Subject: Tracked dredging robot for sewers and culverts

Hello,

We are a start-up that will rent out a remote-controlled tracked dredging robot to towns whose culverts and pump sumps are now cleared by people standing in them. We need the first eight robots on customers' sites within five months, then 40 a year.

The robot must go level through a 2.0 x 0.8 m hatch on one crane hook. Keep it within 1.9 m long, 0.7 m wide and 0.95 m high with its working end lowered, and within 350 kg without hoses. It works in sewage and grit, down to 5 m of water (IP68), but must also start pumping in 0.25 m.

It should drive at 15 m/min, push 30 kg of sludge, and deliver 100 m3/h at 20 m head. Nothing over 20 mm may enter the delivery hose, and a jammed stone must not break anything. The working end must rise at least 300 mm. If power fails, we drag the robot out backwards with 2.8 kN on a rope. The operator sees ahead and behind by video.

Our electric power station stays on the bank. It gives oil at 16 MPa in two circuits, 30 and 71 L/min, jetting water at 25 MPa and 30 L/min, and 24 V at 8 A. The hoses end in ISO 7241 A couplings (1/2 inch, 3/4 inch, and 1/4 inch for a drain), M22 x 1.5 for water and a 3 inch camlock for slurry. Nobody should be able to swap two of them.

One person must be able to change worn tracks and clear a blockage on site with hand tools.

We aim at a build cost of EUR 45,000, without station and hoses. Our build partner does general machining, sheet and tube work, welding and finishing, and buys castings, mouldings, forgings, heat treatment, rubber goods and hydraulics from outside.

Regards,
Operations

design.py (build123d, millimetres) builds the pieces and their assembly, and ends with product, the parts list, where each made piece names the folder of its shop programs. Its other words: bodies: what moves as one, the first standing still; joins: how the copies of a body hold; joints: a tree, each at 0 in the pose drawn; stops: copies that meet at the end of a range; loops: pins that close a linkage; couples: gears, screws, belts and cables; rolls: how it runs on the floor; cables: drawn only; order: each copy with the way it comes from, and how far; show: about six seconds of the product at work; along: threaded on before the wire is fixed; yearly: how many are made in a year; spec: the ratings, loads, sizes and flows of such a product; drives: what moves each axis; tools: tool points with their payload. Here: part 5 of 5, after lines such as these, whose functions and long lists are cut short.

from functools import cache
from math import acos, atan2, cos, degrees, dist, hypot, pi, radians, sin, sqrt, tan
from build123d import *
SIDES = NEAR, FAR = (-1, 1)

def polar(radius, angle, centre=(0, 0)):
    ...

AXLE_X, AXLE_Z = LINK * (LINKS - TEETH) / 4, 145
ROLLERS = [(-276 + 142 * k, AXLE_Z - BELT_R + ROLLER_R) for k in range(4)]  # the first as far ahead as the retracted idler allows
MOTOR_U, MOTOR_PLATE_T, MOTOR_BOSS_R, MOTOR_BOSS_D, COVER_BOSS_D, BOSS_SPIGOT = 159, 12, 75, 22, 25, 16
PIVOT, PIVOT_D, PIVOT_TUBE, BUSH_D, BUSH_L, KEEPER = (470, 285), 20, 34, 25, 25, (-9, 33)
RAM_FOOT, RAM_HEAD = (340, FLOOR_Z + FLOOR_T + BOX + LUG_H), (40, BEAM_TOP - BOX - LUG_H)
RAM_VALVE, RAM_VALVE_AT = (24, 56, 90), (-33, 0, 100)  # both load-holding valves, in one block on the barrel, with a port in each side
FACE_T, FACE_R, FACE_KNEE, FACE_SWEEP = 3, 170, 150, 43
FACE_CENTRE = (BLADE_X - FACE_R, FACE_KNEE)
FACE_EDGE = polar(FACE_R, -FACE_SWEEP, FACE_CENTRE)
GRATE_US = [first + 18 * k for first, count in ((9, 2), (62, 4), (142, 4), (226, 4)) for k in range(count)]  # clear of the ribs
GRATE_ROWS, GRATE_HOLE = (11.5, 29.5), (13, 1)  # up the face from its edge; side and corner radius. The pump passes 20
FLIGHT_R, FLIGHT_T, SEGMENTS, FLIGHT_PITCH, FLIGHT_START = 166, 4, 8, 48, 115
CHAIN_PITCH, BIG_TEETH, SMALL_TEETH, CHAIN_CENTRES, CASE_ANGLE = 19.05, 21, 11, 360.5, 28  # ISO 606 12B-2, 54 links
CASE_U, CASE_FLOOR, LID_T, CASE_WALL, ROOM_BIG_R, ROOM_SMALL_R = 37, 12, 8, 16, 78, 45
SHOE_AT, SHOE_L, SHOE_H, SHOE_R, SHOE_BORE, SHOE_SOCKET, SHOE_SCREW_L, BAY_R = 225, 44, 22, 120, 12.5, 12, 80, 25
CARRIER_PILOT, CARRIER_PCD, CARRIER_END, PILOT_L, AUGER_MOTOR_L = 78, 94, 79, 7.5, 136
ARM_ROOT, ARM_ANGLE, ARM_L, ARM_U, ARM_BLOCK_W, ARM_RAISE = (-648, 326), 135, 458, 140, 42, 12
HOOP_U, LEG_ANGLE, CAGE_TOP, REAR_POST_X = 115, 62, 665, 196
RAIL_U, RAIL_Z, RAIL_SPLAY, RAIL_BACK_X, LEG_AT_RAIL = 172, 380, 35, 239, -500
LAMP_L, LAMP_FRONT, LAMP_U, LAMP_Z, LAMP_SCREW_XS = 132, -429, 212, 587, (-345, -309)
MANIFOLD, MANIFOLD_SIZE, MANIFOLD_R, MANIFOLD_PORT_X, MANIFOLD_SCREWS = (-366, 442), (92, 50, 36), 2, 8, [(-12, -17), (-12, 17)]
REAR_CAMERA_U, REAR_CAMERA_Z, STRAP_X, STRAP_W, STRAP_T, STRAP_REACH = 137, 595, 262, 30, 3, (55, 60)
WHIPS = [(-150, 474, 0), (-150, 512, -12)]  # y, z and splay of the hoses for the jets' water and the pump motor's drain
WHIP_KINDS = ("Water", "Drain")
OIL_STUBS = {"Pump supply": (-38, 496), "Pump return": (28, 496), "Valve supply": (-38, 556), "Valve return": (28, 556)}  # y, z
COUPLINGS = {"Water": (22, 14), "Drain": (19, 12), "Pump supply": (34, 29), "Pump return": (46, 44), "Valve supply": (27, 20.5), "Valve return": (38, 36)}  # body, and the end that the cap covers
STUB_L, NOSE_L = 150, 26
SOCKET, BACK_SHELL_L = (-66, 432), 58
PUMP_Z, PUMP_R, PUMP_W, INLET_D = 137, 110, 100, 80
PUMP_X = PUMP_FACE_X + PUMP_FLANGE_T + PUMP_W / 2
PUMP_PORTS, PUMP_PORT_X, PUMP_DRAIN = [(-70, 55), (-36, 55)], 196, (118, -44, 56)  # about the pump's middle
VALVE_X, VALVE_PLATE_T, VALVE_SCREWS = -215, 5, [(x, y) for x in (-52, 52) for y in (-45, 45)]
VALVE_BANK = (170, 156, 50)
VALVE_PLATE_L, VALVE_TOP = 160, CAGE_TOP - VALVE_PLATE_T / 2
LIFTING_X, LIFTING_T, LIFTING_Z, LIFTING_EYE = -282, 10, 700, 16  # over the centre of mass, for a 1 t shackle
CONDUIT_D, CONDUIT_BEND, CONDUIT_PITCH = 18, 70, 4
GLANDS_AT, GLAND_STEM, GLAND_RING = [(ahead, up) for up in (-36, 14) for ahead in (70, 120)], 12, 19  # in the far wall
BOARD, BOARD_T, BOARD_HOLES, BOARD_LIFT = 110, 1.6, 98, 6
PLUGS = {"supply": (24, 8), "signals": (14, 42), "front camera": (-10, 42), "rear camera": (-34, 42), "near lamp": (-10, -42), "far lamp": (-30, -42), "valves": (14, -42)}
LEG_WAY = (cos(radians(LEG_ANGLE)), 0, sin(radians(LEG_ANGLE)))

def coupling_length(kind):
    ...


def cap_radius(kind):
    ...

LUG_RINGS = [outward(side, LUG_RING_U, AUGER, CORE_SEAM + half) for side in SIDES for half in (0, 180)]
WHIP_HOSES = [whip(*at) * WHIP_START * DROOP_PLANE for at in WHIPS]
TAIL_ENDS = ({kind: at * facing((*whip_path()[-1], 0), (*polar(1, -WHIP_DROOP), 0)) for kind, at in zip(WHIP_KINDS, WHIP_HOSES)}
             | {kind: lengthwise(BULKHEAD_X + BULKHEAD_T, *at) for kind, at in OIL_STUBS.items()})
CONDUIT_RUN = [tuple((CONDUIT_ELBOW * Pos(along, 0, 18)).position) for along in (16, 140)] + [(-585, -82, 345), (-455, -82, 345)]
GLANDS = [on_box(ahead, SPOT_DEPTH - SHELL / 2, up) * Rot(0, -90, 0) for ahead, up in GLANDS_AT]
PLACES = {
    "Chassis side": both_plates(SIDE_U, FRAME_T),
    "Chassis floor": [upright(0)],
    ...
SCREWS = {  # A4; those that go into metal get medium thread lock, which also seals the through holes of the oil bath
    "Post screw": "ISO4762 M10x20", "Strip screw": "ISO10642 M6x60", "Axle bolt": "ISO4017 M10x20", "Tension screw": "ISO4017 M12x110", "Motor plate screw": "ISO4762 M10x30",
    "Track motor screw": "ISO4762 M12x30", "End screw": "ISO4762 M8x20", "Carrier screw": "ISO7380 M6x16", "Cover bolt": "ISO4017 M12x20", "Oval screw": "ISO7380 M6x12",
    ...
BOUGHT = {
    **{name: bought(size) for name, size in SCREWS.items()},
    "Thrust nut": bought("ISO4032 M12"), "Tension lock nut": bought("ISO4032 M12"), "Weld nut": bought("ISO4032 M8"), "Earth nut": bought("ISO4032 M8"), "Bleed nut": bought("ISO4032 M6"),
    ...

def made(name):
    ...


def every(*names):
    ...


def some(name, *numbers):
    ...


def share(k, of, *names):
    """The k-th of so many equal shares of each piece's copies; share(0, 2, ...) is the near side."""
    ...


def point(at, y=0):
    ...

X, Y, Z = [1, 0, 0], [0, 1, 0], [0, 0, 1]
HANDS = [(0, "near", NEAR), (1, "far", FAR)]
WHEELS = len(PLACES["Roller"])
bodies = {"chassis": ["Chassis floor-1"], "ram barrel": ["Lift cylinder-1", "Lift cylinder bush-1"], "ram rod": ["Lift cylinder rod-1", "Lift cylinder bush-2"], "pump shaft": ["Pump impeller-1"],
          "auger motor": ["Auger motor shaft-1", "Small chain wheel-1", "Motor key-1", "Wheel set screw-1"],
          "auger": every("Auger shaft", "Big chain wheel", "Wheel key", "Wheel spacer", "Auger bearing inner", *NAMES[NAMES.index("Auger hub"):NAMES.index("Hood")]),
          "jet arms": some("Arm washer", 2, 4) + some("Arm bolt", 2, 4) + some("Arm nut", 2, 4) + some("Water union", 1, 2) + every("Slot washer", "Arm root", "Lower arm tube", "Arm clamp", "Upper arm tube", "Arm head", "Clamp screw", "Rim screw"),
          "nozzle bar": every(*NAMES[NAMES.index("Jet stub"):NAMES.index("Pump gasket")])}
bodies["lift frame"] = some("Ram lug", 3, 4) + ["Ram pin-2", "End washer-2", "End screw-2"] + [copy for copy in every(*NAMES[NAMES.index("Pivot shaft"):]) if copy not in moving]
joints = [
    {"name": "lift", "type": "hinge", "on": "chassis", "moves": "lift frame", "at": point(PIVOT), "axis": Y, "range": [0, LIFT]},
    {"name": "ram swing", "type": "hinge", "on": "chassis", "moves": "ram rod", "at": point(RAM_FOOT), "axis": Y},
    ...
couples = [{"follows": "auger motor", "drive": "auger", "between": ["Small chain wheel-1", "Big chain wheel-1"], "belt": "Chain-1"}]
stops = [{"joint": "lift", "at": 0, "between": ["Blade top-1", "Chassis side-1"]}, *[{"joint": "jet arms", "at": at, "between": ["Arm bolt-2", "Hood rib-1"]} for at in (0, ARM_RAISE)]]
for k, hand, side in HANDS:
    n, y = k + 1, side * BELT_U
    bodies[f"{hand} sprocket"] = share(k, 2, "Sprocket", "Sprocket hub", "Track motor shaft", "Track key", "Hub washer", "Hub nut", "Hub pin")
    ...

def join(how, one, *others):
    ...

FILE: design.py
# All welds are TIG, on brass (4 thick and more) with silicon-bronze filler; threads beside a seam are chased afterwards.
# "solder": silver brazed by torch with cadmium-free Ag 155, each stub to its nozzle block and its plug, and each auger band to its ferrule
joins = (join("weld", "Chassis floor-1", "Chassis cross tube-1") + join("weld", "Deck-1", *some("Weld nut", 3, 4)) + join("weld", "Blade top-1", *share(1, 2, "Weld nut"))
         + join("weld", "Chassis cross tube-1", *some("Ram lug", 1, 2)) + join("weld", "Lift cross tube-1", *some("Ram lug", 3, 4))
         + join("weld", "Blade face-1", "Blade lip-1", "Blade top-1", *every("Blade cheek", "Blade rib")) + join("weld", "Blade lip-1", *every("Blade cheek", "Blade rib"))
         + join("weld", "Blade back-1", "Blade top-1", "Pump plate-1", *every("Blade cheek", "Blade rib", "Bleed nut")) + join("weld", "Blade top-1", *every("Blade cheek", "Blade rib", "Foot pad", "Prop lug", "Case bracket"))
         + join("weld", "Case bracket-2", "Lower case bush-2", "Case bush-2") + join("weld", "Hood-1", "Hood lip-1", *every("Hood rim", "Hood rib")) + join("weld", "Jet box-1", *every("Jet cap"))
         + join("weld", "Discharge elbow-1", "Outlet flange-1", "Hose adapter-1") + join("weld", "Outlet flange-1", "Hose tail-1") + join("weld", "Bulkhead-1", "Camera strap-1", "Rear sill-1", *every("Tail lug"))
         + join("weld", "Tail web-1", "Bulkhead-1", *every("Tail lug"))
         + join("weld", "Box shell-1", "Box flange-1", "Box front-1") + join("weld", "Box front-1", *every("Guard cheek")) + join("weld", "Box lid-1", "Trunnion bar-1")
         + join("weld", "Cage rail-1", *every("Rail bracket", "Tail lug"), *some("Panel tab", 1, 2, 5, 6)) + join("weld", "Guard-1", *every("Cage tie")) + join("weld", "Valve plate-1", "Lifting lug-1", "Cowl-1")
         + join("press", "Pivot tube-1", *every("Pivot bush")) + join("press", "Auger shaft-1", *every("Auger bearing inner")) + join("press", "Chain case-1", *every("Lid dowel"))
         + join("press", "Delivery hose-1", "Hose tail-1", "Pump-1") + join("clamp", "Delivery hose-1", *every("Hose clamp")) + join("press", "Tail bar-1", "Tail sleeve-1")
         + join("snap", "Conduit elbow-1", "Conduit-1"))
for k, hand, side in HANDS:
    n = k + 1
    joins += (join("weld", f"Chassis side-{n}", "Chassis floor-1", *every("Chassis cross tube"), "Chassis strut-1", "Pivot tube-1", *share(k, 2, "Motor boss"))
              + join("weld", f"Track frame-{n}", *share(k, 2, "Cover boss")) + join("weld", f"Sprocket hub-{n}", f"Sprocket-{n}")
              + join("weld", f"Fork bridge-{n}", *share(k, 2, "Fork cheek")) + join("weld", f"Tension screw-{n}", f"Thrust nut-{n}")
              + join("press", f"Idler hub-{n}", *share(k, 2, "Idler", "Idler bearing outer", "Idler seal")) + join("press", f"Track motor shaft-{n}", f"Hub pin-{n}")
              + join("weld", f"Lift beam-{n}", "Deck-1", "Lift cross tube-1", "Blade back-1", "Blade top-1", f"Weld nut-{n}")
              + join("press", f"Bearing carrier-{n}", f"Auger seal-{n}")
              + join("weld", f"Auger core-{n}", *share(k, 2, "Auger disc", "Flight segment")) + join("weld", f"Band ferrule-{n}", *share(2 * k + 1, 4, "Flight segment"))
              + join("solder", f"Auger band-{n}", f"Band ferrule-{n}")
              + join("weld", f"Hood foot-{n}", "Hood-1", f"Hood rib-{n}")
              + join("weld", f"Lower arm tube-{n}", f"Arm root-{n}", f"Arm clamp-{n}") + join("weld", f"Upper arm tube-{n}", f"Arm clamp-{n}", f"Arm head-{n}")
              + join("solder", f"Jet stub-{n}", f"Nozzle block-{n}", f"Gallery plug-{n}")
              + join("weld", f"Cage hoop-{n}", "Cage rail-1", "Rear sill-1", "Valve plate-1", "Lifting lug-1", "Outlet bracket-1", "Cowl-1", "Bulkhead-1", *every("Cage tie"),
                     *share(k, 2, "Cage foot", "Box lug", "Lamp bracket"), *share(2 * k + 1, 4, "Panel tab"))
              + join("crimp", f"Short tail hose-{n}", f"Bulkhead union-{n}", f"{WHIP_KINDS[k]} coupling-1"))
for k in range(WHEELS):
    joins += join("press", f"Roller-{k + 1}", *share(k, WHEELS, "Roller bearing outer", "Roller seal"))
for kind in COUPLINGS:
    joins += join("press", f"{kind} coupling-1", f"{kind} cap-1")


def put(copies, way=None, travel=120):
    """One step; way is where the copies come from."""
    copies = [copies] if isinstance(copies, str) else copies
    return [{"put": copies} | ({"from": [round(v, 6) for v in way], "travel": travel} if way else {})]


def by_way(copy, *moves):
    return [{"put": [copy], "path": list(moves)}]


def axis_of(copy):
    name, _, number = copy.rpartition("-")
    return tuple(Plane(PLACES[name][int(number) - 1]).z_dir)


def fit(*copies, travel=None, back=False):
    """Each copy along its own z, as a screw goes in."""
    steps = {}
    for copy in copies:
        name = copy.rpartition("-")[0]
        length = int(SCREWS[name].split("x")[-1]) + 2 if name in SCREWS else 30
        steps.setdefault((name, tuple(round(-v if back else v, 6) + 0 for v in axis_of(copy)), travel or length), []).append(copy)
    return [step for (_, way, length), together in steps.items() for step in put(together, way, length)]


def group(name, *steps):
    return [{"group": name, "steps": [step for part in steps for step in part]}]


def wheel(kind, k, of, shell):
    """Bearings and seals pressed into a roller or an idler's hub."""
    steps = put(share(k, of, shell))
    for inner, outer, seal in zip(*(share(k, of, f"{kind} {part}") for part in ("bearing inner", "bearing outer", "seal"))):
        steps += put([inner, outer], axis_of(inner), 40) + fit(seal) + (put(share(k, of, f"{kind} spacer"), opposite(axis_of(inner)), 110) if len(steps) == 1 else [])
    return steps


def opposite(way):
    return [-v for v in way]


FRONT, DOWN, NEAR_Y = opposite(X), opposite(Z), opposite(Y)
BOX_WAY, ARM_WAY, CASE_WAY = axis_of("Box lid-1"), point(polar(1, ARM_ANGLE)), point(polar(1, CASE_ANGLE + 90))
LEG_FACE = point(polar(1, LEG_ANGLE + 90))

order = put("Chassis floor-1") + put("Chassis cross tube-1", Z) + put(some("Ram lug", 1, 2), Z) + put("Chassis side-1", NEAR_Y) + put("Chassis cross tube-2", Y) + put("Chassis side-2", Y) + put("Pivot tube-1", Y, 260)
order += fit(*every("Motor boss", "Pivot bush")) + put("Chassis strut-1", Z)
order += put(every("Lift cylinder", "Lift cylinder rod", "Lift cylinder bush"), Z, 250) + put("Ram pin-1", Y, 55) + put("End washer-1", NEAR_Y, 10) + fit("End screw-1", travel=130)
for k, hand, side in HANDS:
    n, out, inward = k + 1, [0, side, 0], [0, -side, 0]
    order += group(f"{hand} sprocket", put(f"Sprocket hub-{n}"), put(f"Sprocket-{n}", out))
    order += group(f"{hand} drive", put(share(k, 2, "Track motor", "Track motor shaft")), fit(f"Track key-{n}"), put(f"Motor plate-{n}", out), fit(*share(k, 2, "Track motor screw")))
    order += put(f"@{hand} drive", out, 200) + fit(*share(k, 2, "Motor plate screw")) + put(f"@{hand} sprocket", out) + fit(f"Hub washer-{n}", f"Hub nut-{n}", f"Hub pin-{n}", travel=45)
    order += put(share(k, 2, "Frame post"), out) + fit(*share(k, 4, "Post screw"))
    for j in range(k * len(ROLLERS), (k + 1) * len(ROLLERS)):
        order += group(f"roller {j + 1}", wheel("Roller", j, WHEELS, "Roller"), put(f"Roller axle-{j + 1}", inward, 170), put(f"Roller O-ring-{j + 1}", out, 20), put(f"Roller sleeve-{j + 1}", out, 20))
        order += [{"put": [f"@roller {j + 1}"], "from": DOWN, "travel": 100}] + fit(f"Axle bolt-{j + 1}", travel=60)
    order += group(f"{hand} idler", wheel("Idler", k, 2, "Idler hub"), put(f"Idler-{n}", out, 60), [{"put": [f"Idler circlip-{n}"], "in_place": "opened"}],
                   put(f"Idler axle-{n}", inward, 180), put(f"Idler O-ring-{n}", out, 20), put(f"Idler sleeve-{n}", out, 60))
    order += group(f"{hand} tensioner", put(f"Tension anchor-{n}"), fit(f"Tension screw-{n}"), fit(f"Thrust nut-{n}", travel=100), put(f"Tension lock nut-{n}", FRONT, 50))
    order += group(f"{hand} fork", put(f"Fork bridge-{n}"), put(f"Fork cheek-{2 * k + 1}", inward), put(f"Fork cheek-{2 * k + 2}", out), put(f"@{hand} idler", FRONT, 200),
                   fit(f"Guide screw-{n}"), put(f"@{hand} tensioner", X, 30))
    order += put(f"@{hand} fork", out, 180) + fit(f"Guide bush-{n}", f"Guide bolt-{n}") + group(f"{hand} track frame", put(f"Track frame-{n}"), fit(*share(k, 2, "Cover boss")))
    order += put(f"@{hand} track frame", out, 30) + fit(*share(k + 2, 4, "Post screw", "Axle bolt"))

order += group("blade top", put("Blade top-1"), fit(*share(1, 2, "Weld nut")))
order += group("blade back", put("Blade back-1"), fit(*every("Bleed nut"), travel=10))
order += group("scraper", put("Scraper-1"), fit(*every("Scraper sleeve")), put("Scraper bar-1", FRONT))
order += group("lift frame", put("Blade face-1"), put("Blade lip-1", FRONT), put(every("Blade rib"), X), put("Blade cheek-1", NEAR_Y), put("Blade cheek-2", Y), put("@blade top", Z),
               put("@blade back", X), put("Pump plate-1", X), put(every("Case bracket", "Foot pad", "Prop lug"), Z), fit("Lower case bush-2", "Case bush-2"), put("Lift beam-1", NEAR_Y, 200), put("Lift beam-2", Y, 200),
               put("Lift cross tube-1", DOWN, 150), put(some("Ram lug", 3, 4), DOWN), put("Deck-1", Z), fit(*share(0, 2, "Weld nut")),
               put("@scraper", DOWN, 60), fit(*every("Scraper bolt")), put("Skid-1", DOWN, 60), fit(*every("Skid bolt", "Bleed screw")),
               put("Pump gasket-1", X), put(["Pump-1", "Pump impeller-1"], X, 200), fit(*every("Pump bolt")))
order += put("@lift frame", Z, 350) + put("Pivot shaft-1", Y, 280) + put("Keeper-1", NEAR_Y, 20) + put("Keeper-2", Y, 20) + fit(*every("Pivot screw", "Keeper screw"))
order += put("Ram pin-2", Y, 170) + put("End washer-2", NEAR_Y, 10) + fit("End screw-2", travel=130) + put(every("Slide strip"), Z) + fit(*every("Strip screw"))
order += [{"put": [belt], "in_place": "wound"} for belt in every("Track belt")]  # endless: hooked on the sprocket, laid under the rollers and drawn over the retracted idler, then tensioned and locked
for k, hand, side in HANDS:
    order += group(f"{hand} cover", put(f"Track cover-{k + 1}"), fit(*share(k, 2, "Oval plate", "Oval screw", "Oval nut")))
    order += put(f"@{hand} cover", [0, side, 0], 20) + fit(*share(k, 2, "Cover washer", "Cover bolt", "Prop", "Prop washer", "Prop bolt"))

order += group("outlet", put("Discharge elbow-1"), put("Outlet flange-1", DOWN), put("Hose tail-1", DOWN), put("Hose adapter-1", X))
order += group("cage", put("Cage rail-1"), *[by_way(f"Cage hoop-{k + 1}", [*polar(-30, side * RAIL_SPLAY), 0], [0, 0, 400]) for k, _, side in HANDS],
               put(every("Cage tie"), opposite(LEG_WAY), 450), put("Guard-1", LEG_FACE), put("Valve plate-1", Z), put("Lifting lug-1", Z), put("Cowl-1", LEG_FACE), put("Outlet bracket-1", DOWN), put("Rear sill-1", DOWN),
               put(every("Cage foot"), opposite(LEG_WAY)), put(every("Box lug"), LEG_FACE), put(every("Lamp bracket"), opposite(LEG_FACE), 20), put(every("Rail bracket"), DOWN),
               put(some("Panel tab", 1, 2, 5, 6), Z), fit(*some("Panel tab", 3, 4, 7, 8), travel=60), put("Bulkhead-1", Z, 60), put(every("Tail lug"), X), put("Tail web-1", Z, 60), put("Camera strap-1", X),
               put(["Lamp-1", "Lamp glass-1"], NEAR_Y), put(["Lamp-2", "Lamp glass-2"], Y), fit(*every("Lamp bolt")), put("Valve bank-1", DOWN, 330), fit(*every("Valve screw")),
               put("@outlet", Z, 180), fit(*every("Outlet bolt")), put(["Tether socket-1", "Socket back shell-1"], FRONT, 40), fit(*every("Bulkhead union", *[f"{kind} coupling" for kind in OIL_STUBS])),
               fit(*every("Union nut", "Coupling nut")), by_way("Socket nut-1", [35, 0, 0], [250, 0, 15]))
order += put("@cage", Z, 520) + [step for k, _, side in HANDS for screw in share(k, 2, "Foot screw") for step in by_way(screw, [0, 0, 18], [0, 250 * side, 0])] + fit(*every("Sill screw"), travel=450)
order += [{"put": ["Delivery hose-1"], "in_place": "threaded"}] + [{"put": [clamp], "in_place": "opened"} for clamp in every("Hose clamp")]

for j in range(len(LUG_RINGS)):
    order += group(f"lug ring {j + 1}", put(f"Lug ring-{j + 1}"), fit(*share(j, len(LUG_RINGS), "Ring sleeve"), back=True), put(share(j, len(LUG_RINGS), "Ring washer"), Y, 20))
for k, hand, side in HANDS:
    n, out, inward = k + 1, [0, side, 0], [0, -side, 0]
    order += group(f"{hand} carrier", put(f"Bearing carrier-{n}"), fit(f"Auger seal-{n}"), put(f"Carrier O-ring-{n}", inward, 20))
    order += group(f"{hand} auger", put(f"Auger core-{n}"), put(f"Auger disc-{n}", out),
                   *[put(copy, tuple(Plane(at).x_dir), 80) for copy, at in zip(share(k, 2, "Flight segment"), PLACES["Flight segment"][2 * SEGMENTS * k:])][SEGMENTS:],
                   put(f"Band ferrule-{n}", inward, 170), put(f"Auger band-{n}", inward, 170),
                   *[put(copy, tuple(Plane(at).x_dir), 80) for copy, at in zip(share(k, 2, "Flight segment"), PLACES["Flight segment"][2 * SEGMENTS * k:])][:SEGMENTS],
                   *[put(f"@lug ring {j + 1}", tuple(Plane(LUG_RINGS[j]).y_dir), 200) for j in (2 * k, 2 * k + 1)], fit(*share(k, 2, "Ring screw"), travel=80), fit(*share(k, 2, "Ring nut")))
order += group("auger shaft", put("Auger shaft-1"), fit(*every("Wheel key")), put("Big chain wheel-1", Y, 180), fit(*every("Wheel spacer"), travel=130),
               *[put(share(k, 2, "Auger bearing inner", "Auger bearing outer"), [0, side, 0]) for k, _, side in HANDS])
order += group("auger motor", put(["Auger motor-1", "Auger motor shaft-1"]), fit("Motor key-1"), put("Motor O-ring-1", NEAR_Y))
order += group("chain set", put("@auger shaft"), [{"put": ["Chain-1"], "in_place": "wound"}], put("Small chain wheel-1", point(polar(-1, CASE_ANGLE)), 100))  # the endless chain is hung on both wheels, and goes in and out with them
order += group("shoe screw", put("Shoe screw-1"), fit("Shoe nut-1", travel=SHOE_SCREW_L, back=True))
order += group("auger drive", put("Chain case-1"), fit(*every("Lid dowel", "Drain plug")), put("@auger motor", Y), fit(*every("Auger motor screw")),
               put("@far carrier", Y), fit(*share(1, 2, "Carrier screw")), put("@chain set", NEAR_Y, 260), by_way("Wheel set screw-1", [28 * v for v in axis_of("Wheel set screw-1")], [0, -200, 0]),
               put("Chain shoe-1", NEAR_Y), put("@shoe screw", CASE_WAY, SHOE_SCREW_L), put("Case O-ring-1", NEAR_Y, 180), put("Case lid-1", NEAR_Y, 180),
               fit(*every("Lid screw", "Anode", "Anode screw")), put("@near carrier", NEAR_Y, 180), fit(*share(0, 2, "Carrier screw")), fit(*every("Hub key")), fit(*every("Auger hub"), travel=90))
order += put("@auger drive", point(polar(1, 100)), 300) + fit("Lower case bush-1", "Case bush-1", *every("Lower case bolt", "Lower case nut", "Case bolt", "Case nut", "Oil plug"))
order += put("@near auger", NEAR_Y, 200) + put("@far auger", Y, 200) + fit(*every("Disc bolt", "Centre cap", "Centre screw"))

order += group("hood", put("Hood-1"), put("Hood rim-1", NEAR_Y), put("Hood rim-2", Y), put("Hood lip-1", FRONT), put(every("Hood foot"), DOWN), put(every("Hood rib"), point(polar(1, 40))),
               fit(*every("Earth screw", "Earth nut", "Hood bolt", "Hood nut")))
order += put("@hood", point(polar(1, 112)), 350) + fit(*every("Hood screw"))
for k, hand, side in HANDS:
    order += group(f"{hand} stub", put(f"Jet stub-{k + 1}"), fit(f"Gallery plug-{k + 1}"), put(f"Nozzle block-{k + 1}", [0, -side, 0], 60), put(f"Buffer O-ring-{k + 1}", [0, -side, 0], 20))
order += group("nozzle bar", put("Jet box-1"), put("Jet cap-1", NEAR_Y), put("Jet cap-2", Y), put("@near stub", NEAR_Y, 30), put("@far stub", Y, 30),
               fit(*every("Swivel O-ring"), travel=40), fit(*every("Block plug")), *[put(share(k, 2, f"{kind} nozzle stem", f"{kind} nozzle"), axis_of("Fan nozzle-1"), 30) for kind in ("Fan", "Turbo") for k in (0, 1)])
for k, hand, side in HANDS:
    order += group(f"{hand} arm", put(f"Arm root-{k + 1}"), *[put(f"{name}-{k + 1}", ARM_WAY) for name in ("Lower arm tube", "Arm clamp", "Upper arm tube", "Arm head")], fit(*some("Clamp screw", k + 1, k + 3), *share(k, 2, "Rim screw"), f"Water union-{k + 1}"))
order += put("@near arm", NEAR_Y) + fit(*share(0, 2, "Arm washer", "Arm bolt", "Slot washer", "Arm nut")) + put("@nozzle bar", Y, 350) + put("@far arm", Y) + fit(*share(1, 2, "Arm washer", "Arm bolt", "Slot washer", "Arm nut"), *every("Head cap", "Head screw"))

order += group("manifold", put("Water manifold-1"), fit("Water union-3", *every("Elbow fitting"))) + by_way("@manifold", [0, 0, 12], [0, -150, 0]) + fit(*every("Manifold screw"))
order += group("tail bar", put("Tail bar-1"), put("Tail sleeve-1", Y, 220)) + put("@tail bar", X) + fit(*every("Tail screw"))
order += put(["Rear camera-1", "Rear camera window-1"], X, 150) + fit(*every("Strap screw", "Strap top screw"))
order += [step for hose, at in zip(every("Short tail hose"), WHIP_HOSES) for step in put(hose, tuple(Plane(at).x_dir), 30)]
order += fit(*[f"{kind} coupling-1" for kind in WHIP_KINDS], *[f"{kind} cap-1" for kind in COUPLINGS])
order += group("box lid", put("Box lid-1"), put("Trunnion bar-1", opposite(BOX_WAY)), fit(*every("Lid O-ring", "Board spacer", "Board", "Board screw")))
order += group("penetrator", put("Conduit elbow-1"), fit("Elbow O-ring-1", back=True))
for k in range(len(GLANDS)):
    order += group(f"gland {k + 1}", put(f"Gland-{k + 1}"), fit(f"Gland O-ring-{k + 1}", back=True))
order += group("camera box", put("Box shell-1"), put("Box flange-1", opposite(BOX_WAY)), put("Box front-1", BOX_WAY), put(every("Guard cheek"), BOX_WAY), put("@penetrator", NEAR_Y, 30),
               *[put(f"@gland {k + 1}", Y, 30) for k in range(len(GLANDS))], fit(*every("Gland nut", "Conduit nut")),
               put("Front camera-1", opposite(BOX_WAY), 180), fit(*every("Camera screw")), fit(*every("Window O-ring", "Window"), travel=120), fit(*every("Window washer", "Window screw")), put(every("Guard tie"), BOX_WAY),
               fit(*every("Tie screw", "Ear screw")), put("@box lid", opposite(BOX_WAY)), fit(*every("Box screw")))
order += put("@camera box", point(polar(1, 100)), 300) + fit(*every("Trunnion washer", "Trunnion screw")) + put("Conduit-1", (Vector(CONDUIT_RUN[1]) - Vector(CONDUIT_RUN[0])).normalized(), 10)
order += put("Near panel-1", NEAR_Y) + put("Far panel-1", Y) + fit(*every("Panel screw"))


def mouth(copy, *at):
    """A point of a copy, in the robot's frame."""
    name, _, number = copy.rpartition("-")
    return tuple((PLACES[name][int(number) - 1] * Pos(*at)).position)


def laid(d, *corners, body="lift frame", radius=None):
    """Points and directions of a line that takes its corners at that radius, or at 3.2 diameters."""
    corners = [Vector(corner) for corner in corners]
    ways = [(b - a).normalized() for a, b in zip(corners, corners[1:])]
    points = [(corners[0], ways[0])]
    for corner, before, after in zip(corners[1:], ways, ways[1:]):
        reach = (radius or 3.2 * d) * tan(radians(before.get_angle(after) / 2))
        points += [(corner - before * reach, before), (corner + after * reach, after)]
    return [[body, [round(v, 1) for v in at], [round(v, 3) for v in way]] for at, way in points + [(corners[-1], ways[-1])]]


def line(d, *corners, finish="black rubber", radius=None, then=()):
    return {"d": d, "finish": finish, "through": laid(d, *corners, radius=radius) + list(then)}


def lead(k, *corners):
    """From a gland in the camera box's far wall, down between auger motor and leg, and beneath the cage's lower tie."""
    out, (x, y, z) = mouth(f"Gland-{k + 1}", 0, 0, 52 + 11 * (k // 2)), ((-538, 75, 344), (-538, 87, 344), (-528, 65, 354), (-527, 81, 355))[k]
    return line(7, mouth(f"Gland-{k + 1}", 0, 0, 23), out, (x - 12 * (k % 2), out[1] - 8, 478), (x, y, 415), (x, y, z), (-460, y, z), *corners)


def plug(name, above=10):
    return mouth("Board-1", PLUGS[name][0] + 2, PLUGS[name][1], BOARD_T + above)


def union(k):
    return mouth(f"Bulkhead union-{k}", 0, 0, -20)


def stub(kind):
    return mouth(f"{kind} coupling-1", 0, 0, -24)


def lanyard(kind):
    """From a dust cap back to its coupling."""
    frame, end, body = Plane(TAIL_ENDS[kind]), coupling_length(kind), COUPLINGS[kind][0]
    up, rim = (Vector(0, frame.origin.Y, 0) if kind in OIL_STUBS else frame.z_dir.cross(Vector(Y))).normalized(), cap_radius(kind)
    return line(3, *(frame.origin + frame.z_dir * (end + along) + up * out for along, out in ((-2, rim), (-2, rim + 14), (-NOSE_L - 5, rim + 14), (-NOSE_L - 5, body / sqrt(3)))), finish="#d0182c plastic")


def in_lane(side, x, lane, end):
    """The corners of a hose that runs down from the valve bank and along the lift frame, in a lane (u, z)."""
    port, y = (x, 66 * side, VALVE_TOP - VALVE_BANK[2]), side * lane[0]
    return port, (*port[:2], 540), (x, y, 450), (x, y, lane[1]), (end, y, lane[1])


def to_chassis(d, side, x, lane, u, *corners):
    """A free bow beside the pivot takes up the lift."""
    turn = (AXLE_X, side * u, PIVOT[1] - 10)
    return line(d, *in_lane(side, x, lane, 100), (200, side * u, 300), (250, side * u, 315), then=laid(d, turn, *corners, body="chassis"))


def to_ram(d, side, x, lane, radius):
    """Beneath the way of the upper pin, then in a free bend to the valve on the barrel, which barely turns against the lift frame."""
    port = mouth("Lift cylinder-1", RAM_VALVE_AT[0], side * RAM_VALVE[1] / 2, RAM_VALVE_AT[2])
    corners = *in_lane(side, x, lane, RAM_HEAD[0] + 10), (port[0], side * lane[0], port[2]), port
    return {"d": d, "finish": "black rubber", "through": laid(d, *corners, radius=radius)[:-2] + laid(d, *corners, body="ram barrel", radius=radius)[-2:]}


# Supply: the station on the bank (not part of the robot) holds the controller, the oil and water pumps and the two-channel stop button,
# which unloads the oil supply, stops the jet pump and takes 24 V off the tether. The valves centre by spring and hold tracks and lift.
#   24 V, 6 A   station > tether socket > moulded lead, in the conduit > potted penetrator > board J1, fuse F1 8 A, with the CAN pair and both video pairs (J7)
#     lamps, 2 x 1.25 A            board J2, J3 > 2 x 0.75 mm2 each
#     valve bank, 2.5 A            board J4 > 2 x 1 mm2 and CAN; its own drivers feed the eight coils and read the pressure of each section
#   12 V, 1 A   board U1
#     front camera, 0.25 A         board J5 > lead inside the box
#     rear camera, 0.35 A          board J6 > 2 x 0.5 mm2 and video pair
#   oil, 16 MPa, 30 L/min   1/2 inch couplings > valve bank > track motors (DN6), auger motor (DN8, relieved at 14.5 MPa) and lift cylinder (DN5), two hoses each
#   oil, 16 MPa, 71 L/min   3/4 inch couplings > pump motor (DN16, 5.9 m/s); the 1/4 inch coupling takes the case drain
#   water, 25 MPa, 30 L/min   M22 screw coupling > manifold > both jet arms
# Supplies are male and returns female. The pump's eye is flooded in 0.2 m of water; once primed, it draws through the blade's holes, whose tops are 0.06 m above the floor, until they take air.
# The hoses in the cage are high-flex (ISO 18752) with crimped ends, and hoses and cables are tied to cage and beams every 150 mm; ends and ties aren't drawn
BANK_FRONT, BANK_REAR, BANK_Z = VALVE_X - VALVE_BANK[0] / 2, VALVE_X + VALVE_BANK[0] / 2, VALVE_TOP - VALVE_BANK[2] / 2
LAMP_GLANDS = [mouth(lamp, 0, 0, LAMP_L + 16) for lamp in every("Lamp")]
cables = [
    line(12, mouth("Socket back shell-1", 0, 0, BACK_SHELL_L), (130, *SOCKET), (70, -128, 372), (-250, -128, 372), (-430, *CONDUIT_RUN[-1][1:]), (-450, *CONDUIT_RUN[-1][1:]),
         then=laid(12, *CONDUIT_RUN[::-1], radius=CONDUIT_BEND)),
    lead(0, (-400, -62, 344), (-345, -62, BANK_Z), (BANK_FRONT, -62, BANK_Z)),
    lead(1, (-235, 100, 430), (-235, 100, LAMP_Z), (-235, LAMP_U, LAMP_Z), LAMP_GLANDS[1]),
    lead(2, (-420, -20, 358), (-350, -50, 372), (-235, -100, 430), (-235, -100, LAMP_Z), (-235, -LAMP_U, LAMP_Z), LAMP_GLANDS[0]),
    lead(3, (-370, -40, 345), (-260, -122, 400), (-130, -122, 470), (-110, -110, 600), (110, -110, 600), (170, -161, REAR_CAMERA_Z), mouth("Rear camera-1", -48, -24, 0)),
    line(4, mouth("Front camera-1", 0, 0, -44), mouth("Front camera-1", 0, 0, -58), plug("front camera", 45), plug("front camera")),
    line(5, mouth("Conduit elbow-1", 2, 0, -9), mouth("Conduit elbow-1", 2, 0, -48), plug("supply")),
    line(5, mouth("Conduit elbow-1", -5, 0, -9), mouth("Conduit elbow-1", -5, 0, -30), plug("signals", 36), plug("signals")),
    *[line(4, mouth(f"Gland-{k + 1}", 0, 0, -GLAND_STEM), mouth(f"Gland-{k + 1}", 0, 0, -GLAND_STEM - inward), plug(name, above), plug(name))
      for k, (name, inward, above) in enumerate((("valves", 50, 30), ("far lamp", 16, 50), ("near lamp", 20, 26), ("rear camera", 15, 56)))],
    line(17, stub("Valve supply"), (150, *OIL_STUBS["Valve supply"]), (55, -66, BANK_Z), (BANK_REAR, -66, BANK_Z), radius=65),
    line(17, stub("Valve return"), (160, *OIL_STUBS["Valve return"]), (50, -40, BANK_Z), (BANK_REAR, -40, BANK_Z), radius=65),
    *[line(24, stub(kind), (125, *OIL_STUBS[kind]), (10, y, 410), (-230, y, PUMP_Z + z), (PUMP_X + PUMP_PORT_X, y, PUMP_Z + z), radius=100)
      for kind, (y, z) in zip(("Pump supply", "Pump return"), PUMP_PORTS)],
    line(10, union(2), (130, *WHIPS[1][:2]), (-100, -100, 400), (-130, -60, 385), (-330, PUMP_DRAIN[1], 250), mouth("Pump-1", PUMP_DRAIN[0], PUMP_DRAIN[1], 113), mouth("Pump-1", *PUMP_DRAIN)),
    line(13, union(1), (60, *WHIPS[0][:2]), (-250, -140, MANIFOLD[1]), (-302, mouth("Elbow fitting-1", 0, 0, 14)[1], MANIFOLD[1]), mouth("Elbow fitting-1", 44, 0, 14)),
    line(13, mouth("Water union-3", 0, 0, 24), mouth("Water union-3", 0, 0, 44), (-335, -95, 305), (-420, -72, 282), (-590, -53, 304), (-641, -53, 334),
         then=laid(13, mouth("Water union-1", 0, 0, 28), mouth("Water union-1", 0, 0, 24), body="jet arms")[1:]),
    line(13, mouth("Elbow fitting-2", 44, 0, 14), (-262, *mouth("Elbow fitting-2", 0, 0, 14)[1:]), (-240, -84, 345), (-260, 53, 345), (-440, 53, 316), (-590, 53, 304), (-641, 53, 334),
         then=laid(13, mouth("Water union-2", 0, 0, 28), mouth("Water union-2", 0, 0, 24), body="jet arms")[1:]),
    *[line(14, (BANK_FRONT, y, BANK_Z), (-332, y, BANK_Z), (x, y, z), (x, u, z), mouth("Auger motor-1", 0, port, CASE_U - u), mouth("Auger motor-1", 0, port, -AUGER_MOTOR_L))
      for y, x, z, u, port in ((62, -419, 456, 250, 20), (40, -426, 430, 232, -20))],
    *[to_chassis(13, side, x, lane, u, (AXLE_X, side * u, AXLE_Z + 45)) for side in SIDES for x, lane, u in ((-150, (94, 262), MOTOR_U - 91), (-175, (110, 262), MOTOR_U - 57))],
    *[to_ram(10, side, -200, (94, 220), 50) for side in SIDES],
    *map(lanyard, COUPLINGS),
]

product = {
    "name": "Tracked dredging robot",
    "yearly": 40,
    "pieces": {name: BOUGHT.get(name) or made(name) for name in PLACES},
    "bodies": bodies,
    "joins": joins,
    "joints": joints,
    "stops": stops,
    "loops": [{"between": ["ram barrel", "lift frame"], "at": point(RAM_HEAD), "axis": Y}],
    "couples": couples,
    "drives": [
        *[{"joint": f"{hand} track", "by": share(k, 2, "Track motor", "Track motor shaft"), "rated": 250, "peak": 400, "speed": 126} for k, hand, _ in HANDS],
        {"joint": "lift", "by": ["Lift cylinder-1", "Lift cylinder rod-1"], "rated": 3200, "peak": 3500, "speed": 10, "brake": True},
        {"joint": "auger", "by": ["Auger motor-1", "Auger motor shaft-1"], "rated": 300, "peak": 450, "speed": 480},
        {"joint": "pump", "by": ["Pump-1", "Pump impeller-1"], "rated": 54, "peak": 57, "speed": 16130},
    ],
    "tools": [{"on": "Blade face-1", "at": point(FACE_EDGE), "payload_kg": 30}],
    "rolls": {"along": FRONT, "wheels": [[f"{hand} track", f"Sprocket-{k + 1}"] for k, hand, _ in HANDS]},
    "cables": cables,
    "order": order,
    "show": [
        {"move": {"lift": 16}, "seconds": 1.4},
        {"move": {"roll": 250, "nozzle bar": -20}, "seconds": 1.2},
        {"move": {"lift": 0, "auger": 360, "pump": 1080}, "seconds": 1.4},
        {"move": {"roll": 600, "auger": 1440, "pump": 4320}, "seconds": 2.5, "steady": True},
    ],
    "spec": {"grams": 260000, "volts": 24, "ip": 68, "depth_m": 5, "use": "outdoor, wet",
             "loads": [{"joint": "auger", "newton_metres": 300}, {"joint": "near track", "newton_metres": 250}, {"in": "Upper arm tube-1", "bar": 250},
                       {"on": "Tail bar-1", "newtons": 2800, "way": X}, {"on": "Lifting lug-1", "newtons": 13700, "way": Z, "at": [LIFTING_X, 0, LIFTING_Z + LIFTING_EYE / 2]},
                       {"on": "Blade lip-1", "newtons": 1900, "way": X}],
             "flows": [{"of": "water", "bar": 2, "in": point(polar(FACE_R + FACE_T / 2, degrees(GRATE_ROWS[1] / FACE_R) - FACE_SWEEP, FACE_CENTRE), GRATE_US[0]), "out": list(mouth("Hose adapter-1", 0, 0, 84)), "bore": 10},
                       {"of": "water", "bar": 250, "in": list(mouth("Water union-1", 0, 0, 20)), "out": list(mouth("Turbo nozzle-1", 0, 0, 110)), "bore": 3}]},
}
